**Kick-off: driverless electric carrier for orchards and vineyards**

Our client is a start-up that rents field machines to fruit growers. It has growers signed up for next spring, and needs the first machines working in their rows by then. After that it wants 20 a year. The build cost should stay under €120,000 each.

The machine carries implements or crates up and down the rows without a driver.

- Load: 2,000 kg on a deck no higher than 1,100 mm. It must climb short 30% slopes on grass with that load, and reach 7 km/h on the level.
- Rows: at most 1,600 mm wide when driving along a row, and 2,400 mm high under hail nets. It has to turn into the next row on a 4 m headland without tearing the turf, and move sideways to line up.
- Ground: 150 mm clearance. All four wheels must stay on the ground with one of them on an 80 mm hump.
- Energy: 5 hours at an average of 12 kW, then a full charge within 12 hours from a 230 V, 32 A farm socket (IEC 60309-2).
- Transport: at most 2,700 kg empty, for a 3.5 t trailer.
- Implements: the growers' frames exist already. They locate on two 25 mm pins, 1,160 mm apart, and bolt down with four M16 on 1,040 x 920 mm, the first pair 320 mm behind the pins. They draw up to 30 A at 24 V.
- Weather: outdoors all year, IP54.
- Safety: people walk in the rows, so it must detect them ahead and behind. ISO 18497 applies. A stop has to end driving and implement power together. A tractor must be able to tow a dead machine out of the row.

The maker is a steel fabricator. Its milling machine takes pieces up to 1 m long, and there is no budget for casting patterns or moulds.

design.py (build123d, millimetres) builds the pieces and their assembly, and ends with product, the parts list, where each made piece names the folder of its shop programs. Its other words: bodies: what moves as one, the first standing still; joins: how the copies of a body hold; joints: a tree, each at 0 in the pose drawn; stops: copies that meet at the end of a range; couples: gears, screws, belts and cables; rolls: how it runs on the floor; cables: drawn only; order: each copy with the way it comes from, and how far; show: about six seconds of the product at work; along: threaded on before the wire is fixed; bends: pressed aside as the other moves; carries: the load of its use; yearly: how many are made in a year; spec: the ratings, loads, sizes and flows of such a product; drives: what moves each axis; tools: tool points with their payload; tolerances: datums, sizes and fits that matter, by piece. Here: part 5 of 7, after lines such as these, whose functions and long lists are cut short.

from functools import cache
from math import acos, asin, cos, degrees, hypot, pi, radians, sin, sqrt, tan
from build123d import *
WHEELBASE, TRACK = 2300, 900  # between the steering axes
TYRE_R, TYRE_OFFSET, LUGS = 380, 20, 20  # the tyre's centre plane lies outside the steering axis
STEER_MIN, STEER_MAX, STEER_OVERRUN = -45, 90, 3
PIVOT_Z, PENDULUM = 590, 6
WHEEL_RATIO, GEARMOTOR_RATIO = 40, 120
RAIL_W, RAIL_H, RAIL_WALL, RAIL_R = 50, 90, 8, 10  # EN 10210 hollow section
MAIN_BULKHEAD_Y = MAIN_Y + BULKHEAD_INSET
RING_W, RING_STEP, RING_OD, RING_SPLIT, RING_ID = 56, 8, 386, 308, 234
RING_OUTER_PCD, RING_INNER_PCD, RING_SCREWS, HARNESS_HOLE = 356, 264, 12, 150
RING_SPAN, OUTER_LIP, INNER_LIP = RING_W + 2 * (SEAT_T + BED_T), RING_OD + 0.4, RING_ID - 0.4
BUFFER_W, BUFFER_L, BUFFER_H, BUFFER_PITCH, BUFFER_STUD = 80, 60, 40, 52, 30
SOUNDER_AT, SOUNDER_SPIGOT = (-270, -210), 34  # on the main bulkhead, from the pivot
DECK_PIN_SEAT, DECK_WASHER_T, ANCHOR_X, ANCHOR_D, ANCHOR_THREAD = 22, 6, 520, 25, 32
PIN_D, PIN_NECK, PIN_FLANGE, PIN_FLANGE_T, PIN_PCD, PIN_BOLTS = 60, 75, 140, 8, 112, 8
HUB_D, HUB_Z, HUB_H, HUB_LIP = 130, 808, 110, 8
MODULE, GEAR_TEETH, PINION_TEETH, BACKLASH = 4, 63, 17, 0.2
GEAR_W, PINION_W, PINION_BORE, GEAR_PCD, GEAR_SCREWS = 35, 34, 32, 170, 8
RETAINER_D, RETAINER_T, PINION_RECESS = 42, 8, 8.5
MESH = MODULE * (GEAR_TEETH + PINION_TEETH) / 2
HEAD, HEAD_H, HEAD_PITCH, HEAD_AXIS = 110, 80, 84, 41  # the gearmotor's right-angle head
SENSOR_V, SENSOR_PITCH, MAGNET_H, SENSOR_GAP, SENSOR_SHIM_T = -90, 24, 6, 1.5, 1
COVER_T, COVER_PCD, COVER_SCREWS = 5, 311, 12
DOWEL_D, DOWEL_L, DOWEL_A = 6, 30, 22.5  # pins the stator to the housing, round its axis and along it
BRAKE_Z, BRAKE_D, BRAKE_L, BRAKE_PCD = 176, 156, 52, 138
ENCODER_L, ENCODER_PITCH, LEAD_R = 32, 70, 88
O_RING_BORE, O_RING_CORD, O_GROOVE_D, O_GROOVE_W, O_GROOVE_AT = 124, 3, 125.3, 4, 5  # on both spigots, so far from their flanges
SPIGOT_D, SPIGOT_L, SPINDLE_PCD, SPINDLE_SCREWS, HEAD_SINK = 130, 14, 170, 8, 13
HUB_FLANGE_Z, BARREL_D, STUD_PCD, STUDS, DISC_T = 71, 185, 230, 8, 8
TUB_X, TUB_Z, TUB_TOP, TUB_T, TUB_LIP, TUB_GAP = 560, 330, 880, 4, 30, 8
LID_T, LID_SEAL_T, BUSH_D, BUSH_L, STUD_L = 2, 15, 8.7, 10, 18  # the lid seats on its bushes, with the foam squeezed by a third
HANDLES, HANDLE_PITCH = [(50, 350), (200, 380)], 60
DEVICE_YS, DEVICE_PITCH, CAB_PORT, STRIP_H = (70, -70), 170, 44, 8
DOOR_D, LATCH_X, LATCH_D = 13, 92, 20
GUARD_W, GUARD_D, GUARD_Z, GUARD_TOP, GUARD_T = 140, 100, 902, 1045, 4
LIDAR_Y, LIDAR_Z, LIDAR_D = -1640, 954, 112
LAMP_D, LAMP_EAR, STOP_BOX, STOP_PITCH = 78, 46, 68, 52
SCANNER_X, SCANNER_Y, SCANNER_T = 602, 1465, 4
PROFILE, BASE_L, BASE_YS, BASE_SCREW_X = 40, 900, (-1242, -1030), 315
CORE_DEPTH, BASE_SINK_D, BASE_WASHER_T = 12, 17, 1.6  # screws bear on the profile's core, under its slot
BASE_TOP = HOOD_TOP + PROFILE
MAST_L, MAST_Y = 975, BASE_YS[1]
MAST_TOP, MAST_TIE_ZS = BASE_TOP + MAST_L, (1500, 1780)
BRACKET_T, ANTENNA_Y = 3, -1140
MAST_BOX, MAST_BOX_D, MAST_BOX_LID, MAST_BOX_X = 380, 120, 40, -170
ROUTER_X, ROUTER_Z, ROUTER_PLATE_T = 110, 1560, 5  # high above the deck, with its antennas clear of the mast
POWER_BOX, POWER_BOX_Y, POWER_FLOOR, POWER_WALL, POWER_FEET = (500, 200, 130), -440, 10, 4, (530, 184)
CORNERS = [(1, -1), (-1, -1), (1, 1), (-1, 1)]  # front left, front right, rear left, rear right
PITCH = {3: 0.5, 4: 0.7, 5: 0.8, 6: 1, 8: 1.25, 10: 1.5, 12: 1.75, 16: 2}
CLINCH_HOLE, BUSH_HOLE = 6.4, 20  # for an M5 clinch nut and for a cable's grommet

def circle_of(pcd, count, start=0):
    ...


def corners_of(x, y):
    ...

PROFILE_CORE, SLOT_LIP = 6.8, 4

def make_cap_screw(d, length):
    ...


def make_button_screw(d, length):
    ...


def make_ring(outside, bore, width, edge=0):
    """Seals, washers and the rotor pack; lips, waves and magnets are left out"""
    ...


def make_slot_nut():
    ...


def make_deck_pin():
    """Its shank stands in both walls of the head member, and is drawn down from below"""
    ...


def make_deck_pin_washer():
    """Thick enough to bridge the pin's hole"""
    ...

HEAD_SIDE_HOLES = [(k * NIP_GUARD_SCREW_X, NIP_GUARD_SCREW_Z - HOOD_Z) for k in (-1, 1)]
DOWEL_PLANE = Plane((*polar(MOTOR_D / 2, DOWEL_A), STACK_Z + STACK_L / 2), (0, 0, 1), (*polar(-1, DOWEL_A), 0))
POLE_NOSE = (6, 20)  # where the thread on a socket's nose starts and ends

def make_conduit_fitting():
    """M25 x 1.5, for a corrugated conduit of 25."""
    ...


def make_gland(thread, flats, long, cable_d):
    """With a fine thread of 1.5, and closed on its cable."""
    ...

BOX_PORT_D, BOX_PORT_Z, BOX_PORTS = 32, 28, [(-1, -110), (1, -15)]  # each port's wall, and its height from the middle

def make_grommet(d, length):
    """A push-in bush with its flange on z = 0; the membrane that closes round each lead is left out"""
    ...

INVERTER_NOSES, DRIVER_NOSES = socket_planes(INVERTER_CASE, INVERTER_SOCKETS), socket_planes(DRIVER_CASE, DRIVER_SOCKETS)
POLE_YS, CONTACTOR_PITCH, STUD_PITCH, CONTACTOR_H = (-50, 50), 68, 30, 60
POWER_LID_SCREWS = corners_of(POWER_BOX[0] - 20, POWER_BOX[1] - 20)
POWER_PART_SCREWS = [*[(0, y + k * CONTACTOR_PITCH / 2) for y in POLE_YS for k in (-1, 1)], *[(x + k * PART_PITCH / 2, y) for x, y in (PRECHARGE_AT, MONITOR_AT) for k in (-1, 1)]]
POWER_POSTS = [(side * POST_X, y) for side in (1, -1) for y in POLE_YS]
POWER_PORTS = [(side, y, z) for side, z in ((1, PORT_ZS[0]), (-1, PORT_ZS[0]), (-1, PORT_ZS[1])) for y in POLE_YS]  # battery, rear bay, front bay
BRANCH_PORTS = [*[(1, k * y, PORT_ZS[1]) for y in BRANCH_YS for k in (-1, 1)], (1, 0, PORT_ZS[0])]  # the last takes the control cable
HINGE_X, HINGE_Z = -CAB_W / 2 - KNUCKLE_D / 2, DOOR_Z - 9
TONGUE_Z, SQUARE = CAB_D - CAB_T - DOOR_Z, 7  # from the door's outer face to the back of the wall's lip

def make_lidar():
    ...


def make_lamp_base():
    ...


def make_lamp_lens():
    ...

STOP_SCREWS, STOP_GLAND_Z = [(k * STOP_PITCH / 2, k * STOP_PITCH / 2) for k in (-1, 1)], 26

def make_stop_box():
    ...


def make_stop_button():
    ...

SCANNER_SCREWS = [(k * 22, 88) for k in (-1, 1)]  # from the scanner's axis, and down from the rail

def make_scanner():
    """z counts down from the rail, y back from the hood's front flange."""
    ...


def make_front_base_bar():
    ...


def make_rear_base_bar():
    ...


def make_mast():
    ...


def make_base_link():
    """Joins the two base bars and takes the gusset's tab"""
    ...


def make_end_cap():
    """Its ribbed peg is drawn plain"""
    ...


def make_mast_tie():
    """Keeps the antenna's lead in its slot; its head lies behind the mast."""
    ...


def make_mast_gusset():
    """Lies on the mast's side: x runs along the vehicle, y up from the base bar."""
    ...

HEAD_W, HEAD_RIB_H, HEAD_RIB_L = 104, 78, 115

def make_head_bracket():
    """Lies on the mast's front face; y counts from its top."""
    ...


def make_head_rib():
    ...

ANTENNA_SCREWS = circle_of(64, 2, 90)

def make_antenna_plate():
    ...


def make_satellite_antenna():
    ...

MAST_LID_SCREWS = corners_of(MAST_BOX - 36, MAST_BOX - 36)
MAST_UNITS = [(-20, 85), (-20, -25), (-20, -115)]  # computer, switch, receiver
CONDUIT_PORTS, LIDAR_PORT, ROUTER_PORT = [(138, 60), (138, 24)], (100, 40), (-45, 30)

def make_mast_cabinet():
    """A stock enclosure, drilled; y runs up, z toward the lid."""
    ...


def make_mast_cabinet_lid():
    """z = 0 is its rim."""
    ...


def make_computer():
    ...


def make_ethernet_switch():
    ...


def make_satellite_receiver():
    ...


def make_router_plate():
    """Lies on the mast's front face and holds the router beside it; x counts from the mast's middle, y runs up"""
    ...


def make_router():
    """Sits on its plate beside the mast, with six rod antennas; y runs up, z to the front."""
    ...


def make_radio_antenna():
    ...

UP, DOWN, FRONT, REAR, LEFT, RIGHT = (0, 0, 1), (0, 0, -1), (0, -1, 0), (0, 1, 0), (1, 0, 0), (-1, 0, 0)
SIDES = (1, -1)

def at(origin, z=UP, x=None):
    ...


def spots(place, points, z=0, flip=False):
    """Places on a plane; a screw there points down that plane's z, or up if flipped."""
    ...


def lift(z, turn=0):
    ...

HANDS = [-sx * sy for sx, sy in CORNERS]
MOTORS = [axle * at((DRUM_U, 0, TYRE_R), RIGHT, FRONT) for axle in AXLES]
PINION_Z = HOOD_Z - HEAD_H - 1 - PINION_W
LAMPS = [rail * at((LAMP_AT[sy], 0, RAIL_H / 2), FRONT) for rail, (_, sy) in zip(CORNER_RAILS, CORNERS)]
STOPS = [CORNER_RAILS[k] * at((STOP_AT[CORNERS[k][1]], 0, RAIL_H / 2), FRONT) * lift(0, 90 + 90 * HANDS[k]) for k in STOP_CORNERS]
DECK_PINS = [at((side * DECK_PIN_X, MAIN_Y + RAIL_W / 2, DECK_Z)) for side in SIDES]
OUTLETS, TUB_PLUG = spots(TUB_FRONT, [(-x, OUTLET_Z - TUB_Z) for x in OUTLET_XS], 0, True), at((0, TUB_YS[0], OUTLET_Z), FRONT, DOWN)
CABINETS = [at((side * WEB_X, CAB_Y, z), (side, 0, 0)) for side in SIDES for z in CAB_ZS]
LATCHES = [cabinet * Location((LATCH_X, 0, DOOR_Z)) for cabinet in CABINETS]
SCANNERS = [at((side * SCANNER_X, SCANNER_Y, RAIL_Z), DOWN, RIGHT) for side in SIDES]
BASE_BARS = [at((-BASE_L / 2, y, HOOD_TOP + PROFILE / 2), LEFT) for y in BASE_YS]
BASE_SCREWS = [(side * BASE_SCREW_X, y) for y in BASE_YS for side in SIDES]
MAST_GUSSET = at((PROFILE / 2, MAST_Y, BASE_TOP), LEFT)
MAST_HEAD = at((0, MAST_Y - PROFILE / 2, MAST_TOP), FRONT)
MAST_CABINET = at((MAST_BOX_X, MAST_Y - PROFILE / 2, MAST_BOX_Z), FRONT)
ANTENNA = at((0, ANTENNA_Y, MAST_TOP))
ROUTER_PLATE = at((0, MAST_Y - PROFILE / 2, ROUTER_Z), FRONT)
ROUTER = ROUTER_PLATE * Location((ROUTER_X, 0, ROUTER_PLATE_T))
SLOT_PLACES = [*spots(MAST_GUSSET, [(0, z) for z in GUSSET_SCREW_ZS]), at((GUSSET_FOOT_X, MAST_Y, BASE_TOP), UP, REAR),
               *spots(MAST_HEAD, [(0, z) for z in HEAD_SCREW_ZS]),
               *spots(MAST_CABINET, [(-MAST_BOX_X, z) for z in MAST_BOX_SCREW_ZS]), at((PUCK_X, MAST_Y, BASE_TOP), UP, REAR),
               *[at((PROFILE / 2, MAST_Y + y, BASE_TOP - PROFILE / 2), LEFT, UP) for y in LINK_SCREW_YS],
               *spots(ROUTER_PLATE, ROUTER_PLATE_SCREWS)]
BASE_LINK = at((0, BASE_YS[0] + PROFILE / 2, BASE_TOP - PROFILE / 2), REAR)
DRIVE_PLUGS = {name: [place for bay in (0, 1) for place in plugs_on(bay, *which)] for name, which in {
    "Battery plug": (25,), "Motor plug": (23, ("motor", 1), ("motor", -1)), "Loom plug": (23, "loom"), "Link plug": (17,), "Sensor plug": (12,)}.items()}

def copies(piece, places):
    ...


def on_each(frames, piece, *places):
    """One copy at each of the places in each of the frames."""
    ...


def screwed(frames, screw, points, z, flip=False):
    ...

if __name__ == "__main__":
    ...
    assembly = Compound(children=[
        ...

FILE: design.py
        at((0, LIDAR_Y, LIDAR_Z)) * make_lidar(),  # Lidar-1
        at((0, LIDAR_Y, LIDAR_Z - GUARD_T), DOWN) * make_cap_screw(6, 12),  # Lidar screw-1
        *on_each(LAMPS, make_lamp_base()),  # Lamp base
        *on_each(LAMPS, make_lamp_lens(), lift(24)),  # Lamp lens
        *screwed(LAMPS, make_button_screw(5, 10), [(LAMP_EAR, 0)], 3),  # Lamp screw
        *on_each(STOPS, make_stop_box()),  # Stop box
        *on_each(STOPS, make_stop_button()),  # Emergency stop button
        *screwed(STOPS, make_cap_screw(4, 12), STOP_SCREWS, 6),  # Stop box screw
        *on_each(STOPS, make_gland(20, 24, 22, 5), at((0, -STOP_BOX / 2, STOP_GLAND_Z), FRONT)),  # Stop box gland
        *on_each(SCANNERS, make_scanner(), Location((0, SCANNER_T, 0))),  # Corner scanner
        *on_each(SCANNERS, make_cap_screw(4, 10), *[at((x, 0, z), FRONT) for x, z in SCANNER_SCREWS]),  # Scanner screw
        *on_each(DECK_PINS, make_deck_pin()),  # Deck pin
        *screwed(DECK_PINS, make_deck_pin_washer(), [(0, 0)], -RAIL_H, True),  # Deck pin washer
        *screwed(DECK_PINS, make_cap_screw(10, 25), [(0, 0)], -RAIL_H - DECK_WASHER_T, True),  # Deck pin screw
        ROUTER_PLATE * make_router_plate(),  # Router plate-1
        ROUTER * make_router(),  # Router-1
        *screwed([ROUTER], make_cap_screw(5, 10), circle_of(130, 2), 4),  # Router screw

        BASE_BARS[0] * make_front_base_bar(),  # Front base bar-1
        BASE_BARS[1] * make_rear_base_bar(),  # Rear base bar-1
        *on_each(BASE_BARS, make_end_cap(), lift(BASE_L), at((0, 0, 0), DOWN)),  # End cap
        *screwed([Location()], make_ring(16, 8.4, BASE_WASHER_T), BASE_SCREWS, BASE_TOP - CORE_DEPTH),  # Base washer
        *screwed([Location()], make_cap_screw(8, 40), BASE_SCREWS, BASE_TOP - CORE_DEPTH + BASE_WASHER_T),  # Base screw
        at((0, MAST_Y, BASE_TOP)) * make_mast(),  # Mast-1
        *copies(make_mast_tie(), [at((0, MAST_Y, z)) for z in MAST_TIE_ZS]),  # Mast tie
        BASE_LINK * make_base_link(),  # Base link-1
        *screwed([at((0, MAST_Y, BASE_TOP)), BASE_LINK], make_cap_screw(8, 45), [(0, 0)], CORE_DEPTH - PROFILE, True),  # Mast screw
        *on_each(SLOT_PLACES, make_slot_nut(), lift(-SLOT_LIP)),  # Slot nut
        *on_each(SLOT_PLACES[:5] + SLOT_PLACES[8:10], make_cap_screw(8, 14), lift(BRACKET_T)),  # Bracket screw
        *on_each(SLOT_PLACES[10:], make_cap_screw(8, 16), lift(ROUTER_PLATE_T)),  # Router plate screw
        *on_each(SLOT_PLACES[5:7], make_ring(16, 8.4, 1.6), lift(8)),  # Cabinet sealing washer
        *on_each(SLOT_PLACES[5:7], make_cap_screw(8, 20), lift(9.6)),  # Mast cabinet screw
        MAST_GUSSET * make_mast_gusset(),  # Mast gusset-1
        MAST_HEAD * make_head_bracket(),  # Head bracket-1
        *on_each([MAST_HEAD], make_head_rib(), *[at((x, 0, BRACKET_T), RIGHT, UP) for x in (HEAD_W / 2 - 3, BRACKET_T + 3 - HEAD_W / 2)]),  # Head rib
        ANTENNA * make_antenna_plate(),  # Antenna plate-1
        *screwed([ANTENNA], make_grommet(BUSH_HOLE, BRACKET_T), [(0, 0)], 0, True),  # Antenna grommet
        ANTENNA * lift(BRACKET_T) * make_satellite_antenna(),  # Satellite antenna-1
        *screwed([ANTENNA], make_cap_screw(5, 12), ANTENNA_SCREWS, 0, True),  # Antenna screw
        SLOT_PLACES[7] * make_radio_antenna(),  # Radio antenna-1
        MAST_CABINET * make_mast_cabinet(),  # Mast cabinet-1
        MAST_CABINET * lift(MAST_BOX_D - MAST_BOX_LID) * make_mast_cabinet_lid(),  # Mast cabinet lid-1
        *screwed([MAST_CABINET], make_cap_screw(6, 45), MAST_LID_SCREWS, MAST_BOX_D - 7),  # Mast lid screw
        *on_each([MAST_CABINET], make_conduit_fitting(), *[at((MAST_BOX / 2, y, z), LEFT) for y, z in CONDUIT_PORTS]),  # Conduit fitting
        *on_each([MAST_CABINET], make_gland(12, 15, 18, 6), at((LIDAR_PORT[0], -MAST_BOX / 2, LIDAR_PORT[1]), FRONT), at((MAST_BOX / 2, *ROUTER_PORT), LEFT)),  # Signal gland
        *screwed([MAST_CABINET], make_computer(), MAST_UNITS[:1], 8),  # Computer
        *screwed([MAST_CABINET], make_ethernet_switch(), MAST_UNITS[1:2], 8),  # Ethernet switch
        *screwed([MAST_CABINET], make_satellite_receiver(), MAST_UNITS[2:], 8),  # Satellite receiver
        *screwed(spots(MAST_CABINET, MAST_UNITS), make_cap_screw(5, 10), circle_of(DEVICE_PITCH, 2), 12),  # Mast unit screw
    ])


# ======== The product

PAINT, BLACK, ALU, STEEL = "#41565f paint", "#17191b plastic", "aluminium", "steel"
S235, S355, DC01, AL6061, STAINLESS = "mild steel S235", "structural steel S355", "steel DC01", "aluminium 6061-T6", "stainless steel 304"
WHEELS = ["front left", "front right", "rear left", "rear right"]


def made(material, finish, *names):
    return {name: {"folder": name.lower().replace(" ", "_"), "material": material, "finish": finish} for name in names}


def standard(size, *names):
    """Screws and nuts from M8 up are of grade 8.8 or 10.9 with a zinc flake coat, smaller ones stainless; screws and plain nuts go on with thread lock."""
    d = int(size.split(" M")[1].split("x")[0])
    finish = ("zinc flake steel" if d >= 8 or not size.startswith("ISO") else "stainless steel") + ", thread lock" * (size.startswith("ISO") and not size.startswith("ISO7040"))
    return {name: {"bought": size, "finish": finish} for name in names}


def unit(what, finish, grams, material="aluminium", threads=()):
    return {"bought": what, "finish": finish, "material": material, "grams": grams, **({"threads": list(threads)} if threads else {})}


def thread(d, points, z0, z1, male=False, pitch=None, plane=Plane.XY):
    return [{"male": male, "d": d, "pitch": pitch or PITCH[d], "from": list(plane.from_local_coords((x, y, z0))), "to": list(plane.from_local_coords((x, y, z1)))} for x, y in points]


def nose_threads(noses):
    return [entry for size, plane in noses.values() for entry in thread(size, CENTRE, *POLE_NOSE, True, PLUG_PITCH[size], plane)]


def plug_thread(size):
    return thread(size, CENTRE, 0, POLE_NOSE[1] - POLE_NOSE[0] + 1, pitch=PLUG_PITCH[size])


CENTRE, PLUG_PITCH = [(0, 0)], {25: 1.5, 23: 1, 17: 1, 12: 1}
MOTOR = "frameless permanent-magnet motor 410 V, 7 kW rated, 11 kW peak, 30 N m, 2300 rpm, class F, with a PT1000 in its winding"
GEARBOX = f"planetary wheel gearbox {WHEEL_RATIO}:1, 2500 N m, with tapered roller wheel bearings and face seal"
GEARMOTOR = f"right-angle planetary servo gearmotor 410 V 750 W, {GEARMOTOR_RATIO}:1, 245 N m, with brake and encoder, IP67"
BRAKE = "spring-applied brake 24 V 40 W, 60 N m, with two release screws"
ENCODER = "hollow-shaft incremental encoder 5 V with commutation tracks"
TAPERED, BALL = "tapered roller bearing 32012 60x95x23", "ball bearing 6207-2RS 35x72x17"

SLEWING = "sealed four-point slewing ring bearing 234x386x56"
RESIN = "steel-filled epoxy casting resin for bedding slewing rings"
WHEEL = "wheel with tyre 31x15.50-15 on rim 13x15"
LOCK = "quarter-turn lock with wing knob"
COLUMN_NAME, LAMP, STOP = "signal column 24 V 5 W, three colours", "amber LED lamp 24 V 3 W", "emergency stop button in box, two break contacts, 24 V"

pieces = {
    **made(S355, PAINT, "Head member", "Long rail", "Cross member", "Rear left corner rail", "Rear right corner rail", "Rear beam", "Main bulkhead", "Sill", "Pendulum stop",
           "Pendulum beam", "Short rail", "Front left corner rail", "Front right corner rail", "Front beam", "Bumper nose", "Bumper wing", "Front bulkhead", "Bulkhead rib", "Keel", "Web",
           "Leg plate", "Arm top", "Arm floor", "Arm web", "Stop lug", "Leg hub", "Drum", "Drum end plate", "Module beam",
           "Rear tray", "Front tray", "Front left hood", "Front right hood", "Rear left hood", "Rear right hood", "Pivot plate", "Mirrored pivot plate",
           "Left scanner hood", "Right scanner hood", "Leg stiffener", "Column bracket",
           "Rail doubler", "Anchor bush", "Tow eye", "Tray chord", "Bulkhead post", "Outer ring seat", "Inner ring seat", "Kingpin bush",
           "Pivot rib", "Web gusset", "Stop shelf", "Stop foot", "Drum neck", "Drum flange"),
    **made(S235, PAINT, "Floor", "Left rear gusset", "Right rear gusset", "Motor cover", "Tub", "Tub front", "Tub back", "Tub spine", "Hanger", "Module ledge",
           "Nose plate", "Nose box", "Nose box face", "Lidar guard", "Guard roof", "Lidar shelf", "Guard band", "Door knuckle", "Loop bracket", "Mirrored loop bracket", "Router plate"),
    **made(DC01, PAINT, "Battery lid", "Side box", "Side box lid", "Charger lid", "Cabinet shell", "Lock wall", "Hinge wall", "Column wall", "Door", "Nip guard", "Gear case roof", "Gear case skirt"),
    **made(DC01, "zinc steel", "Board plate", "Gear disc"),
    **made(S355, "zinc steel", "Keeper", "Pinion retainer", "Deck pin washer"),
    **made("alloy steel 42CrMo4", "zinc steel", "Kingpin", "Seal ring", "Bearing sleeve", "Deck pin"),
    **made("alloy steel 42CrMo4", STEEL, "Rotor shaft"),
    **made("case-hardening steel 16MnCr5", "blackened steel", "Steering gear", "Pinion"),
    **made(AL6061, ALU, "Front shield", "Rear shield", "Motor housing"),
    **made("aluminium 6063-T6", ALU, "Front base bar", "Rear base bar", "Base link", "Mast"),
    **made(STAINLESS, "stainless steel", "Mast gusset", "Head bracket", "Head rib", "Antenna plate", "Kingpin shim", "Encoder shim"),
    **made("rubber EPDM", "black rubber", "Cover gasket", "Window gasket"),
    **made("foam", "black foam", "Lid gasket", "Module pad", "Fan duct"),
    **made("copper", "copper", "Busbar"),
    **made("FR4", "green plastic", "Stop board"),
    **standard("ISO4762 M12x45", "Ring screw"), **standard("ISO4762 M12x30", "Spindle screw"), **standard("ISO4762 M10x50", "Gear screw"), **standard("ISO4762 M10x25", "Deck pin screw"),
    **standard("ISO4762 M8x190", "Tie screw"), **standard("ISO4762 M8x170", "Shield screw"), **standard("ISO4762 M8x70", "Brake screw"), **standard("ISO4762 M8x40", "Base screw"), **standard("ISO4762 M8x45", "Mast screw"),
    **standard("ISO4762 M8x20", "Mast cabinet screw"), **standard("ISO4762 M8x16", "Router plate screw"), **standard("ISO4762 M8x14", "Bracket screw", "Terminal screw"), **standard("ISO4762 M8x12", "Module screw", "Guard screw", "Cabinet screw"),
    **standard("ISO4762 M6x60", "Clamp screw"), **standard("ISO4762 M6x45", "Mast lid screw"), **standard("ISO4762 M6x14", "Inverter screw"),
    **standard("ISO4762 M6x12", "Drive screw", "Loop bracket screw", "Power box screw", "Lidar screw"), **standard("ISO4762 M5x25", "Clip screw"), **standard("ISO4762 M5x16", "Power lid screw", "Hinge screw"),
    **standard("ISO4762 M5x12", "Power part screw", "Device screw", "Antenna screw", "Handle screw", "Nip guard screw", "Gear case screw", "Pack screw"),
    **standard("ISO4762 M5x10", "Manager screw", "Board plate screw", "Router screw", "Mast unit screw", "Tongue screw"),
    **standard("ISO4762 M4x12", "Stop box screw", "Encoder hub screw"), **standard("ISO4762 M4x10", "Encoder screw", "Scanner screw"), **standard("ISO4762 M3x6", "Board screw"),
    **standard("ISO7380 M6x14", "Cover screw"), **standard("ISO7380 M6x10", "Lid screw"), **standard("ISO7380 M5x10", "Lamp screw", "Column screw"),
    **standard("ISO7380 M5x8", "Box lid screw"), **standard("ISO7380 M4x8", "Band screw"),
    **standard("ISO10642 M10x25", "Keeper screw", "Gearmotor screw"), **standard("ISO10642 M8x20", "Retainer screw"), **standard("ISO10642 M5x20", "Encoder head screw"),
    **standard("ISO4017 M10x20", "Kingpin bolt"), **standard("ISO4017 M8x16", "Hanger bolt"), **standard("ISO4017 M6x12", "Nose bolt", "Earth screw"),
    **standard("ISO4032 M16", "Wheel nut", "Column nut", "Sounder nut"), **standard("ISO7040 M10", "Buffer nut"),
    **standard("ISO7040 M8", "Busbar nut"), **standard("ISO7040 M6", "Earth nut", "Window nut", "Box nut", "Unit nut", "Feeder nut", "Wall nut"),
    **standard("STANDOFF M3x10", "Standoff"), **standard("STUD M6x12", "Busbar stud"), **standard("CLINCH M5", "Box clinch nut", "Cabinet clinch nut"),
    "Handle sealing washer": {"bought": "NYLON M5"}, "Cabinet sealing washer": {"bought": "NYLON M8"}, "Base washer": {"bought": "ISO7089 M8", "finish": "zinc flake steel"},
    **standard("STUD M6x18", "Earth stud", "Box stud", "Wall stud"), **standard("STUD M6x20", "Window stud"), **standard("STUD M6x16", "Contactor stud"),
    "Stator dowel": {"bought": f"ISO2338 {DOWEL_D}x{DOWEL_L}"}, "Spigot O-ring": {"bought": f"ORING {O_RING_BORE}x{O_RING_CORD}", "material": "rubber FKM"},
    "Wall bush": unit("closed-end self-clinching nut M5", "zinc steel", 4, STEEL),
    "Lid bush": unit("closed-end self-clinching standoff M6x14", "zinc steel", 4, STEEL, thread(6, CENTRE, TUB_T + BUSH_L, TUB_T)),
    "Slewing outer ring": unit(SLEWING, "blackened steel", 14500, STEEL, thread(12, circle_of(RING_OUTER_PCD, RING_SCREWS, 15), 0, 26)),
    "Slewing inner ring": unit(SLEWING, "blackened steel", 11000, STEEL, thread(12, circle_of(RING_INNER_PCD, RING_SCREWS), RING_W, RING_W - 26)),
    "Outer ring bed": unit(RESIN, "#55585a plastic", 170, "epoxy"),
    "Inner ring bed": unit(RESIN, "#55585a plastic", 125, "epoxy"),
    "Stop buffer": unit("polyurethane buffer 80x60x40, 90 Shore A, on a steel plate with two studs M10, 50 kN", "#1d1f21 rubber", 400, "polyurethane", thread(10, circle_of(BUFFER_PITCH, 2), 0, -BUFFER_STUD, True)),
    "Sounder": unit("warning sounder 24 V 5 W, 105 dB, with stud M16 and moulded-on lead, IP67", BLACK, 260, "ABS", thread(16, CENTRE, 0, -SOUNDER_SPIGOT, True)),
    "Power plug": unit("angled power plug with bulkhead socket M25, 600 V 40 A, keyed", BLACK, 160, "zinc", thread(25, CENTRE, 0, -12, True, 1.5)),
    "Power plug nut": unit("lock nut M25x1.5", "nickel", 9, "brass", thread(25, CENTRE, 0, 5, pitch=1.5)),
    "Signal plug": unit("angled signal plug with bulkhead socket M12, 17 poles, keyed", "nickel", 35, "brass", thread(12, CENTRE, 0, -12, True, 1.5)),
    "Signal plug nut": unit("lock nut M12x1.5", "nickel", 2, "brass", thread(12, CENTRE, 0, 3, pitch=1.5)),
    "Cover vent": unit("membrane vent M12x1.5", "#2b3338 plastic", 3, "PA6", thread(12, CENTRE, 0, -8, True, 1.5)),
    "Kingpin bearing outer ring": unit(TAPERED, STEEL, 210, STEEL),
    "Kingpin bearing inner ring": unit(TAPERED, STEEL, 380, STEEL),
    "Kingpin seal": unit("radial lip seal 75x95x7", "black rubber", 35, "rubber NBR"),
    "Steering encoder ring": unit("magnet ring 100x130x6 for an absolute encoder", "blackened steel", 190, STEEL),
    "Steering encoder head": unit("absolute magnetic encoder head 24 V, CANopen", BLACK, 140, "PA6", thread(5, circle_of(SENSOR_PITCH, 2), 0, -14)),
    "Steering gearmotor": unit(GEARMOTOR, "#22262a paint", 10500, threads=[
        *thread(10, corners_of(HEAD_PITCH, HEAD_PITCH), 0, -20), *[t for k in SIDES for t in thread(5, HEAD_SIDE_HOLES, k * HEAD / 2, k * (HEAD / 2 - 13), plane=Plane.XZ)]]),
    "Gearmotor shaft": unit(GEARMOTOR, STEEL, 1000, STEEL, thread(8, CENTRE, PINION_RECESS + 0.5, PINION_RECESS + 19.5)),
    "Gearmotor plug": unit(GEARMOTOR, "nickel", 190, "zinc"),
    "Grease nipple": unit("drive-in grease nipple DIN 71412 A 6", "zinc steel", 3, STEEL),
    "Cable clamp": unit("two-part block clamp for cables of 16 and 7", BLACK, 90, "PA6"),
    "Loom clip": unit("two-part saddle clip for two cables of 12", BLACK, 12, "PA6"),
    "Feeder clip": unit("two-part saddle clip for two cables of 14", BLACK, 10, "PA6"),
    "Lead clip": unit("two-part saddle clip for two cables of 5", BLACK, 14, "PA6"),
    "Mast tie": {**unit("cable tie 200x4.8", BLACK, 1.2, "PA6"), "flexible": True},
    "Loop tie": {**unit("cable tie 100x4.8", BLACK, 0.7, "PA6"), "flexible": True},
    "Shaft seal": unit("radial lip seal 35x52x7", "black rubber", 15, "rubber FKM"),
    "Stator": unit(MOTOR, "copper", 14000, STEEL),
    "Rotor": unit(MOTOR, STEEL, 7200, STEEL),
    "Key": unit("parallel key DIN 6885 A 8x7x25", STEEL, 10, STEEL),
    "Motor bearing inner ring": unit(BALL, STEEL, 100, STEEL),
    "Motor bearing outer ring": unit(BALL, STEEL, 190, STEEL),
    "Wave washer": unit("wave washer 61x71 for a 6207 bearing, 4 free, 2 fitted", STEEL, 4, "spring steel"),
    "Shaft circlip": {**unit("external circlip DIN 471 28x1.5", "blackened steel", 3, "spring steel"), "flexible": True},
    "Brake": unit(BRAKE, "zinc steel", 4800, STEEL, thread(4, circle_of(ENCODER_PITCH, 2), BRAKE_L, BRAKE_L - 12)),
    "Brake disc": unit(BRAKE, STEEL, 600, STEEL),
    "Motor encoder": unit(ENCODER, BLACK, 170),
    "Motor encoder hub": unit(ENCODER, STEEL, 30, STEEL),
    "Gearbox spindle": unit(GEARBOX, "#17191b paint", 14500, STEEL, thread(12, circle_of(SPINDLE_PCD, SPINDLE_SCREWS, 22.5), 0, 24)),
    "Gearbox hub": unit(GEARBOX, "#17191b paint", 29000, STEEL, thread(16, circle_of(STUD_PCD, STUDS), HUB_FLANGE_Z, HUB_FLANGE_Z + 30, True)),
    "Gearbox sun": unit(GEARBOX, STEEL, 1500, STEEL),
    "Rim": unit(WHEEL, "#101214 paint", 24000, STEEL),
    "Tyre": unit(WHEEL, "#3a3d3f rubber", 36000, "rubber NR"),
    "Inverter": unit("twin traction inverter 410 V, 2 x 40 A, with safe torque off, two brake outputs, a brake release input that works without it, winding temperature inputs "
                     "and a fused auxiliary outlet, air-cooled, IP67", "#22262a paint", 7600, threads=nose_threads(INVERTER_NOSES)),
    "Steering drive": unit("twin servo drive 410 V, 2 x 8 A, with safe torque off, brake outputs and two lamp outputs, IP67", "#22262a paint", 2700, threads=nose_threads(DRIVER_NOSES)),
    "Motor plug": unit("power plug M23, 630 V 40 A, keyed, IP67", "nickel", 130, "zinc", plug_thread(23)),
    "Loom plug": unit("signal plug M23, 17 poles, keyed, IP67", "nickel", 120, "zinc", plug_thread(23)),
    "Link plug": unit("hybrid plug M17, 630 V 14 A, keyed, IP67", "nickel", 55, "zinc", plug_thread(17)),
    "Sensor plug": unit("signal plug M12, keyed, IP67", BLACK, 15, "PA6", plug_thread(12)),
    "Battery module": unit("lithium iron phosphate battery module 51.2 V 150 Ah with cell protection and thermistors", "#2b2f33 paint", 68000, STEEL),
    "Battery manager": unit("battery management unit 24 V with protection, interlock loop and contactor outputs", BLACK, 450, "PA6"),
    "Pack switch": unit("battery disconnect unit 500 V 200 A: a contactor in each pole, precharge and current sensor, coils 24 V", BLACK, 1700, "PA6"),
    "Battery socket": unit("touch-proof single-pole panel socket M25, 1000 V 200 A, keyed", "#e8641b plastic", 60, "PA6", thread(25, CENTRE, 0, -9, True, 1.5) + thread(25, CENTRE, *POLE_NOSE, True, 1.5)),
    "Battery plug": unit("touch-proof single-pole plug, 1000 V 200 A, keyed", "#e8641b plastic", 80, "PA6", plug_thread(25)),
    "Gland": unit("cable gland M25x1.5", BLACK, 20, "PA6", thread(25, CENTRE, 0, -8, True, 1.5)),
    "Branch gland": unit("cable gland M16x1.5", BLACK, 8, "PA6", thread(16, CENTRE, 0, -8, True, 1.5)),
    "Stop box gland": unit("cable gland M20x1.5 with a reducing insert", "#c9d2d0 plastic", 12, "PA6", thread(20, CENTRE, 0, -8, True, 1.5)),
    "Conduit fitting": unit("fitting M25x1.5 for a corrugated conduit of 25", BLACK, 22, "PA6", thread(25, CENTRE, 0, -9, True, 1.5)),
    "Battery vent": unit("membrane vent M25x1.5 with burst disc", BLACK, 15, "PA6", thread(25, CENTRE, 0, -9, True, 1.5)),
    "Signal gland": unit("cable gland M12x1.5", "nickel", 12, "brass", thread(12, CENTRE, 0, -8, True, 1.5)),
    "Gland nut": unit("lock nut M12x1.5 for a cable gland", "nickel", 2, "brass", thread(12, CENTRE, 0, 3, pitch=1.5)),
    "Box grommet": unit("push-in cable grommet for a hole of 32", "black rubber", 4, "rubber EPDM"),
    "Cabinet grommet": unit("push-in cable grommet for a hole of 44", "black rubber", 8, "rubber EPDM"),
    "Tray grommet": unit("push-in cable grommet for a hole of 44", "black rubber", 8, "rubber EPDM"),
    "Harness grommet": unit("push-in edge grommet for a hole of 150", "black rubber", 30, "rubber EPDM"),
    "Door seal": {**unit("self-adhesive hollow profile of EPDM sponge 8x14, wall 1.2, joined to a frame", "black rubber", 25, "rubber EPDM"), "flexible": True},
    "Lidar grommet": unit("push-in cable grommet for a hole of 20, 6 long", "black rubber", 2, "rubber EPDM"),
    "Antenna grommet": unit("push-in cable grommet for a hole of 20, 3 long", "black rubber", 1, "rubber EPDM"),
    "Charge inlet": unit("wall inlet IEC 60309-2, 230 V 32 A, 2P + E, in a sealed box with gland", "#2f5fa8 plastic", 450, "PA6"),
    "Implement socket": unit("panel socket 24 V 30 A with sealing cap and moulded-on lead, IP67", BLACK, 90, "PA6", thread(BOX_PORT_D, CENTRE, 0, -14, True, 1.5)),
    "Tow socket": unit("panel socket 24 V 10 A, two poles, keyed, with sealing cap and moulded-on leads, IP67", BLACK, 90, "PA6", thread(BOX_PORT_D, CENTRE, 0, -14, True, 1.5)),
    "Implement contactor": unit("safety switching unit 24 V 40 A: two contactors in series with mirror contacts and coil suppressors, IP67", "#e8c41b plastic", 520, "PA6"),
    "Socket nut": unit("lock nut M32x1.5", BLACK, 5, "PA6", thread(BOX_PORT_D, CENTRE, 0, 6, pitch=1.5)),
    "Window plate": unit("blanking flange plate 124x112", BLACK, 110, "PA6"),
    "Lid handle": unit("bow handle, 60 between screws", ALU, 35, threads=thread(5, circle_of(HANDLE_PITCH, 2), 0, 12)),
    "Charger": unit("on-board charger 6.6 kW, 410 V 16 A, IP67, with its own sealed fan of 120, CAN and an auxiliary output of 24 V 5 A", ALU, 7500),
    "Converter": unit("DC converter 410 V to 24 V, 1500 W, IP67, with fused outputs", ALU, 5500),
    "Power box": unit("die-cast enclosure 500x200x136 IP66", "#8d9499 paint", 4700, threads=[
        *thread(5, POWER_LID_SCREWS, POWER_BOX[2], POWER_BOX[2] - 16), *thread(5, POWER_PART_SCREWS, POWER_FLOOR, 1), *thread(8, POWER_POSTS, POWER_FLOOR, 1),
        *[t for d, ports in ((25, POWER_PORTS), (16, BRANCH_PORTS)) for side, y, z in ports
          for t in thread(d, [(y, z)], side * POWER_BOX[0] / 2, side * (POWER_BOX[0] / 2 - POWER_WALL), pitch=1.5, plane=Plane.YZ)]]),
    "Power box lid": unit("lid with gasket for a die-cast enclosure 500x200", "#8d9499 paint", 1600),
    "Contactor": unit("contactor 900 V 250 A with mirror contact, coil 24 V 4 W with suppressor", BLACK, 430, "PA6", thread(8, circle_of(STUD_PITCH, 2), CONTACTOR_H, CONTACTOR_H - 14)),
    "Main fuse": unit("fuse 500 V 160 A in its holder", "white plastic", 320, "PA6"),
    "Converter fuse": unit("stud-mounted fuse 500 V 10 A", "white plastic", 30, "PA6", thread(6, CENTRE, 0, 10)),
    "Charger fuse": unit("stud-mounted fuse 500 V 25 A", "white plastic", 30, "PA6", thread(6, CENTRE, 0, 10)),
    "Precharge unit": unit("precharge relay with resistor 100 ohm, coil 24 V", ALU, 260),
    "Insulation monitor": unit("insulation monitor for 410 V with alarm output, supply 24 V", BLACK, 120, "PA6"),
    "Insulator": unit("stand-off insulator 60 with two studs M8", "#8a2a1c plastic", 110, "PA6", thread(8, CENTRE, 0, -8, True) + thread(8, CENTRE, CONTACTOR_H, CONTACTOR_H + 16, True)),
    "Service disconnect": unit("manual service disconnect switch 600 V 250 A with interlock contact and gasket, IP67", "#e8641b plastic", 420, "PA6"),
    "Hinge pin": unit("screw-on hinge leaf with 6 mm pin", PAINT, 40, STEEL),
    "Latch housing": unit(LOCK, "#2b3338 plastic", 35, "zinc", thread(LATCH_D, CENTRE, 0, TONGUE_Z + 0.2, True, 1.5)),
    "Latch knob": unit(LOCK, "#2b3338 plastic", 30, "zinc", thread(5, CENTRE, TONGUE_Z - 1.8, TONGUE_Z + 9.2)),
    "Latch nut": unit("lock nut M20x1.5 for a quarter-turn lock", "zinc steel", 7, STEEL, thread(LATCH_D, CENTRE, 0, 5, pitch=1.5)),
    "Latch tongue": unit("ramped tongue for a quarter-turn lock", "zinc steel", 20, STEEL),
    "Safety controller": unit("safety controller 24 V, two channels, with pulse-tested outputs, feedback inputs and CAN", "#e8c41b plastic", 600, "PC"),
    "Tilt sensor": unit("two-axis safety tilt sensor 24 V 1 W with CAN", BLACK, 60, "PA6"),
    "Buffer battery": unit("AGM buffer battery 12 V 9 Ah in its holder, with terminal fuse 40 A", BLACK, 2900, "ABS"),
    "Vehicle controller": unit("vehicle controller 24 V with four CAN ports", ALU, 900),
    "Radio stop receiver": unit("radio stop receiver 24 V, two channels", "#e8641b plastic", 400, "PC"),
    "Fuse block": unit("fuse block 24 V, 12 ways, with main switch", BLACK, 300, "PA6"),
    "CAN gateway": unit("CAN to Ethernet gateway 24 V", BLACK, 200, "PC"),
    "Signal column base": unit(COLUMN_NAME, BLACK, 90, "PC", thread(16, CENTRE, 0, -21, True)),
    "Green light": unit(COLUMN_NAME, "#19d06a plastic", 40, "PC"),
    "Amber light": unit(COLUMN_NAME, "#e8641b plastic", 40, "PC"),
    "Red light": unit(COLUMN_NAME, "#b3182a plastic", 40, "PC"),
    "Lidar": unit("3D safety lidar 24 V 10 W with Ethernet and a pair of safe switching outputs", "#15181a plastic", 900, threads=thread(6, CENTRE, 0, 10)),
    "Lamp base": unit(LAMP, "#2b3338 plastic", 90, "PA6"),
    "Lamp lens": unit(LAMP, "#f59a14 plastic", 50, "PC"),
    "Stop box": unit(STOP, "#ecc613 plastic", 150, "PC", thread(20, [(0, STOP_GLAND_Z)], STOP_BOX / 2, STOP_BOX / 2 - 10, pitch=1.5, plane=Plane.XZ)),
    "Emergency stop button": unit(STOP, "#d8323a plastic", 40, "PC"),
    "Corner scanner": unit("2D safety laser scanner 24 V 4 W, 270 degrees, with a pair of safe switching outputs", "#15181a plastic", 300, threads=thread(4, SCANNER_SCREWS, 0, -10, plane=Plane.XZ)),
    "Router": unit("5G router 24 V 12 W with six rod antennas, supplied through its Ethernet lead, IP67", BLACK, 750),
    "End cap": unit("end cap for 40x40 profile", BLACK, 7, "PA6"),
    "Slot nut": unit("slot nut 8, M8", "zinc steel", 11, STEEL, thread(8, CENTRE, 0, -7)),
    "Satellite antenna": unit("satellite antenna 5 V", "#5d6f8c plastic", 600, "ASA", thread(5, ANTENNA_SCREWS, 0, 12)),
    "Radio antenna": unit("radio stop antenna with stud M8", BLACK, 180, "PA6", thread(8, CENTRE, 0, -11, True)),
    "Mast cabinet": unit("enclosure 380x380x120 IP66", "#c9d2d0 paint", 4200, threads=[
        *thread(6, MAST_LID_SCREWS, MAST_BOX_D - MAST_BOX_LID, MAST_BOX_D - MAST_BOX_LID - 20), *thread(25, CONDUIT_PORTS, MAST_BOX / 2, MAST_BOX / 2 - 3, pitch=1.5, plane=Plane.YZ),
        *thread(5, [(x + k * DEVICE_PITCH / 2, y) for x, y in MAST_UNITS for k in SIDES], 8, 1), *thread(12, [LIDAR_PORT], MAST_BOX / 2, MAST_BOX / 2 - 3, pitch=1.5, plane=Plane.XZ),
        *thread(12, [ROUTER_PORT], MAST_BOX / 2, MAST_BOX / 2 - 3, pitch=1.5, plane=Plane.YZ)]),
    "Mast cabinet lid": unit("lid with gasket for an enclosure 380x380", "#c9d2d0 paint", 1900),
    "Computer": unit("fanless industrial computer 24 V 60 W", "#22262a paint", 1900),
    "Ethernet switch": unit("gigabit Ethernet switch 24 V, 8 ports, with passive 24 V supply on one", "#22262a paint", 450),
    "Satellite receiver": unit("satellite receiver with inertial unit 24 V", ALU, 400),
}


def named(name, *numbers):
    return [f"{name}-{n}" for n in numbers or [1]]


def first(name, count):
    return named(name, *range(1, count + 1))


def share(name, k, count=1):
    """The copies that fall to the k-th leg, cabinet or box."""
    return named(name, *range(k * count + 1, (k + 1) * count + 1))


def one(name, k):
    return f"{name}-{k + 1}"


def ones(k, *names):
    return [one(name, k) for name in names]


HOODS = [f"{wheel.capitalize()} hood-1" for wheel in WHEELS]
PIVOT_PLATES = ["Pivot plate-1", "Mirrored pivot plate-1", "Mirrored pivot plate-2", "Pivot plate-2"]
LOOP_BRACKET_NAMES = ["Loop bracket-1", "Mirrored loop bracket-1", "Mirrored loop bracket-2", "Loop bracket-2"]
PLUG_COPIES = {one(name, k + len(OUTLETS) * (name == "Battery plug")): place for name, places in DRIVE_PLUGS.items() for k, place in enumerate(places)}
CORNER_RAIL_NAMES = [f"{wheel.capitalize()} corner rail-1" for wheel in WHEELS]
SIDE_RAILS = first("Short rail", 2) + first("Long rail", 2)
HINGE_WALL_NAMES = ["Column wall-1", *first("Hinge wall", 3)]
COLUMN_NUT_NAMES = named("Cabinet clinch nut", 9, 10)
DEVICE_NAMES = ["Safety controller-1", *first("Buffer battery", 2), "Vehicle controller-1", "Radio stop receiver-1", "Fuse block-1", "CAN gateway-1"]
DOORS, DOOR_SWINGS = ["upper left", "lower left", "upper right", "lower right"], (105, 172, 176, 172)  # until they meet the signal column, a front tyre or a pivot plate
LIGHTS = ["Signal column base-1", "Green light-1", "Amber light-1", "Red light-1"]


def steering_parts(k):
    """What a corner's frame carries."""
    return [HOODS[k], PIVOT_PLATES[k], CORNER_RAIL_NAMES[k], SIDE_RAILS[k],
            *ones(k, "Pivot rib", "Encoder shim", "Kingpin bush", "Kingpin", "Kingpin shim", "Keeper", "Bearing sleeve", "Seal ring", "Steering gearmotor", "Gearmotor plug", "Nip guard", "Grease nipple",
                  "Gear case roof", "Gear case skirt", "Steering encoder head", "Lamp base", "Lamp lens", "Lamp screw"),
            LOOP_BRACKET_NAMES[k], *share("Loop bracket screw", k, 2),
            one("Cable clamp", 4 + k), *share("Clamp screw", 4 + k, 2), *share("Gear case screw", k, 2),
            *share("Kingpin bolt", k, PIN_BOLTS), *share("Keeper screw", k, 3), *share("Kingpin bearing inner ring", k, 2), *share("Gearmotor screw", k, 4),
            *share("Nip guard screw", k, 2), *share("Encoder head screw", k, 2)]


bodies = {"main frame": ["Head member-1"], "front frame": [
    *steering_parts(0), *steering_parts(1),
    *ones(0, "Pendulum beam", "Front beam", "Bumper nose", "Front bulkhead", "Inner ring seat", "Inner ring bed", "Front tray", "Slewing inner ring", "Nose plate", "Nose box", "Nose box face", "Lidar guard", "Guard roof",
          "Lidar shelf", "Guard band", "Lidar", "Lidar screw", "Lidar grommet", "Antenna grommet", "Stop box", "Stop box gland", "Emergency stop button", "Front base bar", "Rear base bar", "Base link", "Mast", "Mast gusset", "Head bracket",
          "Antenna plate", "Satellite antenna", "Radio antenna", "Mast cabinet", "Mast cabinet lid", "Computer", "Ethernet switch", "Satellite receiver", "Router plate", "Router"),
    *[copy for name, count in {"Bumper wing": 2, "Keel": 2, "Tray chord": 2, "Tray grommet": 2, "Mast tie": 2, "Head rib": 2, "Bulkhead rib": 2, "Nose bolt": 4, "Guard screw": 2, "Band screw": 2, "Stop box screw": 2, "End cap": 4, "Base screw": 4, "Slot nut": 12, "Router screw": 2, "Router plate screw": 2,
                               "Base washer": 4, "Stop foot": 2,
                               "Mast screw": 2, "Bracket screw": 7, "Mast cabinet screw": 2, "Cabinet sealing washer": 2, "Conduit fitting": 2, "Antenna screw": 2, "Mast lid screw": 4, "Mast unit screw": 6}.items() for copy in first(name, count)],
    "Inverter-1", "Steering drive-1", *first("Inverter screw", 4), *first("Drive screw", 4), *[copy for copy, place in PLUG_COPIES.items() if place.position.Y < 0],
    *share("Ring screw", 1, RING_SCREWS), "Harness grommet-2", "Signal gland-2", "Signal gland-3", "Earth screw-2"]}
joints = [{"name": "pendulum", "type": "hinge", "on": "main frame", "moves": "front frame", "at": [0, MAIN_BULKHEAD_Y - RING_SPAN / 2, PIVOT_Z], "axis": [0, 1, 0],
           "range": [-PENDULUM, PENDULUM], "holds_by": "load"}]
couples, drives = [], []
for k, (wheel, (sx, sy), hand) in enumerate(zip(WHEELS, CORNERS, HANDS)):
    frame, x, y = "front frame" if sy < 0 else "main frame", sx * TRACK / 2, sy * WHEELBASE / 2
    bodies[f"{wheel} leg"] = [
        *ones(k, "Leg plate", "Leg stiffener", "Arm top", "Arm floor", "Stop lug", "Leg hub", "Drum", "Drum neck", "Drum flange", "Drum end plate", "Cover gasket", "Motor cover", "Power plug", "Signal plug", "Cable clamp", "Loop tie",
              "Power plug nut", "Signal plug nut", "Cover vent", "Gear disc", "Stator dowel", "Steering encoder ring", "Steering gear", "Front shield", "Shaft seal", "Motor housing", "Stator",
              "Wave washer", "Rear shield", "Brake", "Motor encoder", "Gearbox spindle"),
        *[copy for name, count in {"Arm web": 2, "Cover screw": COVER_SCREWS, "Kingpin bearing outer ring": 2, "Kingpin seal": 2, "Gear screw": GEAR_SCREWS, "Motor bearing outer ring": 2, "Spigot O-ring": 2,
                                   "Clamp screw": 2, "Shield screw": 4, "Tie screw": 4, "Brake screw": 3, "Encoder screw": 2, "Spindle screw": SPINDLE_SCREWS}.items() for copy in share(name, k, count)]]
    bodies[f"{wheel} wheel"] = [*ones(k, "Gearbox hub", "Rim", "Tyre"), *share("Wheel nut", k, STUDS)]
    bodies[f"{wheel} rotor"] = [*ones(k, "Rotor shaft", "Rotor", "Brake disc", "Shaft circlip", "Motor encoder hub", "Encoder hub screw", "Gearbox sun"), *share("Key", k, 2), *share("Motor bearing inner ring", k, 2)]
    bodies[f"{wheel} pinion"] = ones(k, "Pinion", "Gearmotor shaft", "Pinion retainer", "Retainer screw")
    joints += [
        {"name": f"{wheel} steering", "type": "hinge", "on": frame, "moves": f"{wheel} leg", "at": [x, y, HUB_Z + HUB_H / 2], "axis": [0, 0, -hand], "range": [STEER_MIN, STEER_MAX]},
        {"name": f"{wheel} wheel", "type": "hinge", "on": f"{wheel} leg", "moves": f"{wheel} wheel", "at": [x, y, TYRE_R], "axis": [1, 0, 0]},
        {"name": f"{wheel} rotor", "type": "hinge", "on": f"{wheel} leg", "moves": f"{wheel} rotor", "at": [x - sx * 110, y, TYRE_R], "axis": [1, 0, 0]},
        {"name": f"{wheel} pinion", "type": "hinge", "on": frame, "moves": f"{wheel} pinion", "at": [x, y - sy * MESH, PINION_Z + PINION_W], "axis": [0, 0, -hand]}]
    couples += [
        {"follows": f"{wheel} rotor", "drive": f"{wheel} wheel", "ratio": -WHEEL_RATIO, "between": ones(k, "Gearbox sun", "Gearbox hub"), "unit": True},
        {"follows": f"{wheel} pinion", "drive": f"{wheel} steering", "ratio": -GEAR_TEETH / PINION_TEETH, "between": ones(k, "Pinion", "Steering gear")}]
    drives += [
        {"joint": f"{wheel} steering", "by": ones(k, "Steering gearmotor", "Gearmotor shaft"), "rated": 890, "peak": 1500, "speed": 40, "brake": True},
        {"joint": f"{wheel} wheel", "by": ones(k, "Stator", "Rotor"), "rated": 1120, "peak": 1760, "speed": 335, "brake": True}]
for k, (name, cabinet) in enumerate(zip(DOORS, CABINETS)):
    side = SIDES[k // 2]  # a lock's two stops lie inside it, and the door's seal presses its tongue on the wall
    bodies[f"{name} door"] = [*ones(k, "Door", "Door seal", "Latch housing", "Latch nut"), *share("Door knuckle", k, 2)]
    bodies[f"{name} latch"] = ones(k, "Latch knob", "Latch tongue", "Tongue screw")
    joints += [
        {"name": f"{name} door", "type": "hinge", "on": "main frame", "moves": f"{name} door", "at": list((cabinet * Location((HINGE_X, 0, HINGE_Z))).position), "axis": [0, 0, -side],
         "range": [0, DOOR_SWINGS[k]], "after": {f"{name} latch": 90}, "holds_by": "hand"},
        {"name": f"{name} latch", "type": "hinge", "on": f"{name} door", "moves": f"{name} latch", "at": list(LATCHES[k].position), "axis": [side, 0, 0],
         "range": [0, 90], "holds_by": ones(k, "Latch tongue", "Lock wall")}]


def joined(how, copy, *others):
    return [[copy, other, how] for other in others]


STUDS_ON = {"Tub-1": [*first("Window stud", 4), *first("Box stud", 18), *first("Wall stud", 5), *first("Wall bush", 6), *first("Lid bush", 8)],
            "Tub front-1": ["Earth stud-1", *named("Lid bush", 9, 10, 11)], "Tub back-1": named("Lid bush", 12, 13, 14),
            **{one("Busbar", k): share("Busbar stud", k, 3) for k in range(4)}}
# Welds are MAG fillet or butt welds; the stainless head bracket and the 2 mm cabinets are TIG welded.
# The bend reliefs at the corners of tub, cabinets and doors are welded shut; they are drawn open
# Sun gear and brake hub slide onto the rotor shaft's keys by hand.
# Flat gaskets and foam are drawn at their free thickness, into what they press on.
joins = [
    *joined("weld", "Main bulkhead-1", "Head member-1", "Sill-1", *first("Pendulum stop", 2), *first("Web", 2), "Floor-1", "Outer ring seat-1", *first("Bulkhead post", 2)),
    *joined("weld", "Tow eye-1", "Rear beam-1", "Rear tray-1"), *joined("weld", "Front bulkhead-1", "Inner ring seat-1", *first("Stop foot", 2)),
    *joined("glue", "Outer ring bed-1", "Outer ring seat-1"), *joined("glue", "Inner ring bed-1", "Inner ring seat-1"),
    *joined("press", "Main bulkhead-1", "Harness grommet-1"), *joined("press", "Front bulkhead-1", "Harness grommet-2"),
    *joined("press", "Front tray-1", *first("Tray grommet", 2)), *joined("press", "Rear tray-1", "Tray grommet-3"), *joined("press", "Side box-2", "Box grommet-5"),
    *joined("press", "Side box-1", *first("Contactor stud", 2)), *joined("glue", "Charger lid-1", "Fan duct-1"),
    *joined("tie", "Mast tie-1", "Mast-1"), *joined("tie", "Mast tie-2", "Mast-1"),
    *joined("weld", "Rear tray-1", "Cross member-2", "Rear beam-1"), *joined("weld", "Front tray-1", "Pendulum beam-1", "Front beam-1"),
    *joined("weld", "Front bulkhead-1", "Pendulum beam-1", *first("Bulkhead rib", 2), *first("Keel", 2)), *joined("weld", "Front tray-1", *first("Keel", 2)),
    *joined("weld", "Pendulum beam-1", *first("Keel", 2)),
    *joined("weld", "Nose box-1", "Nose plate-1", "Nose box face-1"), *joined("weld", "Lidar guard-1", "Guard roof-1", "Lidar shelf-1"), *joined("weld", "Head bracket-1", "Antenna plate-1", *first("Head rib", 2)),
    *joined("weld", "Antenna plate-1", *first("Head rib", 2)),
    *joined("weld", "Tub-1", "Tub front-1", "Tub back-1", "Tub spine-1", *first("Module ledge", 2)), *joined("weld", "Module beam-1", "Tub spine-1", "Tub front-1", "Tub back-1"),
    *joined("weld", "Tub front-1", "Hanger-1", "Tub spine-1"), *joined("weld", "Tub back-1", "Hanger-2", "Tub spine-1"), *joined("glue", "Tub-1", *first("Module pad", 2)),
    *[join for plate, studs in STUDS_ON.items() for join in joined("press", plate, *studs)],
    *joined("press", "Column wall-1", *COLUMN_NUT_NAMES), *joined("press", "Lidar guard-1", "Lidar grommet-1"), *joined("press", "Antenna plate-1", "Antenna grommet-1"),
    *joined("press", "Board plate-1", *first("Standoff", 8)), *joined("press", "Front base bar-1", *share("End cap", 0, 2)), *joined("press", "Rear base bar-1", *share("End cap", 1, 2))]
for k, side in enumerate(("Left", "Right")):
    joins += [*joined("weld", one("Long rail", k), "Head member-1", one("Rail doubler", k), f"{side} rear gusset-1"), *joined("weld", one("Short rail", k), "Pendulum beam-1"),
              *joined("weld", one("Rail doubler", k), "Head member-1", *first("Cross member", 2)), *joined("weld", one("Cross member", k), *share("Anchor bush", k, 2)),
              *joined("weld", one("Bulkhead post", k), "Head member-1", "Floor-1"), *joined("weld", one("Tray chord", k), "Front tray-1", "Pendulum beam-1", "Front beam-1"),
              *joined("weld", one("Bumper wing", k), "Bumper nose-1", "Front beam-1"), *joined("weld", one("Web", k), "Head member-1", "Cross member-1", "Floor-1"),
              *joined("weld", one("Web", k), *share("Web gusset", k, 4)), *joined("weld", "Cross member-1", *share("Web gusset", k, 4)),
              *joined("weld", one("Stop shelf", k), "Main bulkhead-1", one("Pendulum stop", k)),
              *joined("weld", f"{side} scanner hood-1", CORNER_RAIL_NAMES[2 + k])]
for k in range(4):
    beam, member = ("Front beam-1", "Pendulum beam-1") if k < 2 else ("Rear beam-1", "Cross member-2")
    joins += [
        *joined("weld", CORNER_RAIL_NAMES[k], SIDE_RAILS[k], beam), *joined("weld", HOODS[k], SIDE_RAILS[k], CORNER_RAIL_NAMES[k], beam, member),
        *joined("weld", PIVOT_PLATES[k], SIDE_RAILS[k], beam, one("Kingpin bush", k)), *joined("weld", one("Pivot rib", k), PIVOT_PLATES[k], beam),
        *joined("weld", *ones(k, "Gear case roof", "Gear case skirt")), *joined("press", *ones(k, "Nip guard", "Grease nipple")),
        *joined("weld", one("Leg plate", k), *ones(k, "Drum", "Drum neck", "Leg stiffener", "Arm top", "Arm floor")), *joined("weld", *ones(k, "Drum", "Drum end plate")),
        *joined("weld", *ones(k, "Drum flange", "Drum neck", "Leg stiffener")), *joined("weld", *ones(k, "Drum neck", "Leg stiffener")),
        *joined("weld", one("Arm floor", k), *ones(k, "Leg hub", "Stop lug"), *share("Arm web", k, 2)),
        *joined("weld", one("Arm top", k), *ones(k, "Leg hub", "Leg stiffener"), *share("Arm web", k, 2)),
        *joined("press", one("Leg hub", k), *share("Kingpin bearing outer ring", k, 2), *share("Kingpin seal", k, 2)), *joined("glue", one("Leg hub", k), one("Steering encoder ring", k)),
        *joined("press", one("Pinion", k), one("Gearmotor shaft", k)), *joined("press", *ones(k, "Motor housing", "Stator", "Stator dowel")), *joined("press", *ones(k, "Stator", "Stator dowel")),
        *joined("press", one("Front shield", k), one("Shaft seal", k)),
        *joined("press", one("Front shield", k), one("Spigot O-ring", 2 * k)), *joined("press", one("Gearbox spindle", k), one("Spigot O-ring", 2 * k + 1)),
        *joined("press", one("Rotor shaft", k), one("Rotor", k), *share("Motor bearing inner ring", k, 2)),
        *joined("press", one("Cabinet grommet", k), one("Web", k // 2)), *joined("press", one("Box grommet", k), one("Side box", k // 2)),
        *joined("press", HINGE_WALL_NAMES[k], *share("Cabinet clinch nut", k, 2)), *joined("press", one("Side box", k // 2), *share("Box clinch nut", k, 2)),
        *joined("weld", one("Cabinet shell", k), one("Lock wall", k), HINGE_WALL_NAMES[k]), *joined("weld", one("Door", k), *share("Door knuckle", k, 2)),
        *joined("glue", one("Door", k), one("Door seal", k))]


def put(copies, way=None, travel=0, *more):
    """They come from that side; further ways and travels lead on outward."""
    step, moves = {"put": [copies] if isinstance(copies, str) else copies}, [(way, travel), *zip(more[::2], more[1::2])]
    if more:
        return {**step, "path": [[length * v for v in direction] for direction, length in moves]}
    return {**step, "from": list(way), "travel": travel} if way else step


def group(name, steps, *moves):
    return [{"group": name, "steps": steps}, put(f"@{name}", *moves)]


def each(copies, *moves):
    return [put(copy, *moves) for copy in copies]


def ways(k):
    """Outward, inward, toward the vehicle's middle and toward its end, at a corner."""
    sx, sy = CORNERS[k]
    return (sx, 0, 0), (-sx, 0, 0), (0, -sy, 0), (0, sy, 0)


def motor_steps(k):
    """The motor is built and run on the bench. Its bearings are pressed on by their inner rings, and the magnet rotor goes into the stator in a guide sleeve."""
    out, inward, _, _ = ways(k)
    front, rear = ([f"Motor bearing {ring} ring-{2 * k + n}" for ring in ("outer", "inner")] for n in (1, 2))
    key_way, dowel_way = (0, -CORNERS[k][0], 0), tuple(Plane(MOTORS[k] * DOWEL_PLANE.location).z_dir * -1)
    return [
        put(one("Motor housing", k)), put(one("Stator", k), inward, 150), put(one("Stator dowel", k), dowel_way, 40),
        *group(f"front shield {k + 1}", [put(one("Front shield", k)), put(one("Shaft seal", k), out, 50), put(one("Spigot O-ring", 2 * k), out, 20)], out, 60),
        *group(f"rotor {k + 1}", [put(one("Rotor shaft", k)), put(one("Rotor", k), out, 200), put(front, out, 100), put(rear, inward, 120), put(share("Key", k, 2), key_way, 80)], inward, 220),
        *group(f"rear shield {k + 1}", [put(one("Rear shield", k)), put(one("Wave washer", k), out, 50)], inward, 120), put(share("Shield screw", k, 4), inward, 190),
        put(ones(k, "Brake", "Brake disc"), inward, 150), put(one("Shaft circlip", k), inward, 100), put(share("Brake screw", k, 3), inward, 100),
        put(ones(k, "Motor encoder", "Motor encoder hub"), inward, 100), put([*share("Encoder screw", k, 2), one("Encoder hub screw", k)], inward, 100)]

def leg_steps(k):
    out, inward, middle, end = ways(k)
    lower, upper = ([f"Kingpin bearing {ring} ring-{2 * k + n}" for ring in ("outer", "inner")] for n in (1, 2))
    return [
        *group(f"gearmotor {k + 1}", [
            put(ones(k, "Steering gearmotor", "Gearmotor shaft", "Gearmotor plug")), put(one("Pinion", k), DOWN, 60), put(one("Pinion retainer", k), DOWN, 30), put(one("Retainer screw", k), DOWN, 40),
            *group(f"nip guard {k + 1}", [put(one("Nip guard", k)), put(one("Grease nipple", k), middle, 20)], middle, 110), put(share("Nip guard screw", k, 2), middle, 40)], DOWN, 30, middle, 60, DOWN, 600),
        put(share("Gearmotor screw", k, 4), UP, 60), *group(f"encoder head {k + 1}", [put(one("Steering encoder head", k)), put(one("Encoder shim", k), UP, 20)], inward, 190, UP, 200),
        put(share("Encoder head screw", k, 2), UP, 60),
        put(one("Kingpin shim", k), UP, 30, inward, 220, DOWN, 900),
        *group(f"leg {k + 1}", [
            put(one("Leg plate", k)), put(one("Drum", k), out, 60), put(one("Drum end plate", k), out, 60), put(one("Drum neck", k), inward, 60),
            put(one("Leg stiffener", k), inward, 120), put(one("Drum flange", k), inward, 60),
            *group(f"arm {k + 1}", [put(one("Arm floor", k)), put(one("Stop lug", k), DOWN, 30), put(one("Leg hub", k), UP, 150), put(share("Arm web", k, 2), UP, 120), put(one("Arm top", k), UP, 100)], UP, 120),
            put(lower, DOWN, 60, out, 200), put(one("Bearing sleeve", k), UP, 120), put(upper, UP, 60),
            put(one("Kingpin seal", 2 * k), DOWN, 30, out, 200), put(one("Kingpin seal", 2 * k + 1), UP, 30), put(one("Seal ring", k), DOWN, 30, out, 200),
            put(one("Gear disc", k), UP, 80), put(one("Steering gear", k), UP, 80), put(share("Gear screw", k, GEAR_SCREWS), UP, 80), put(one("Steering encoder ring", k), UP, 30),
            *group(f"gear case {k + 1}", [put(one("Gear case roof", k)), put(one("Gear case skirt", k), DOWN, 30)], UP, 80),
            *group(f"gearbox {k + 1}", [put(ones(k, "Gearbox spindle", "Gearbox hub", "Gearbox sun")), put(one("Spigot O-ring", 2 * k + 1), inward, 20)], out, 150),
            put(share("Spindle screw", k, SPINDLE_SCREWS), inward, 350), *group(f"motor {k + 1}", motor_steps(k), inward, 350), put(share("Tie screw", k, 4), inward, 330)],
            end, 10, inward, 195, DOWN, 50, inward, 50, DOWN, 900),
        put(share("Gear case screw", k, 2), end, 15, inward, 220, UP, 200),
        put(one("Kingpin", k), UP, 240), put(share("Kingpin bolt", k, PIN_BOLTS), UP, 50), put(one("Keeper", k), DOWN, 20, out, 300), put(share("Keeper screw", k, 3), DOWN, 50, out, 300)]
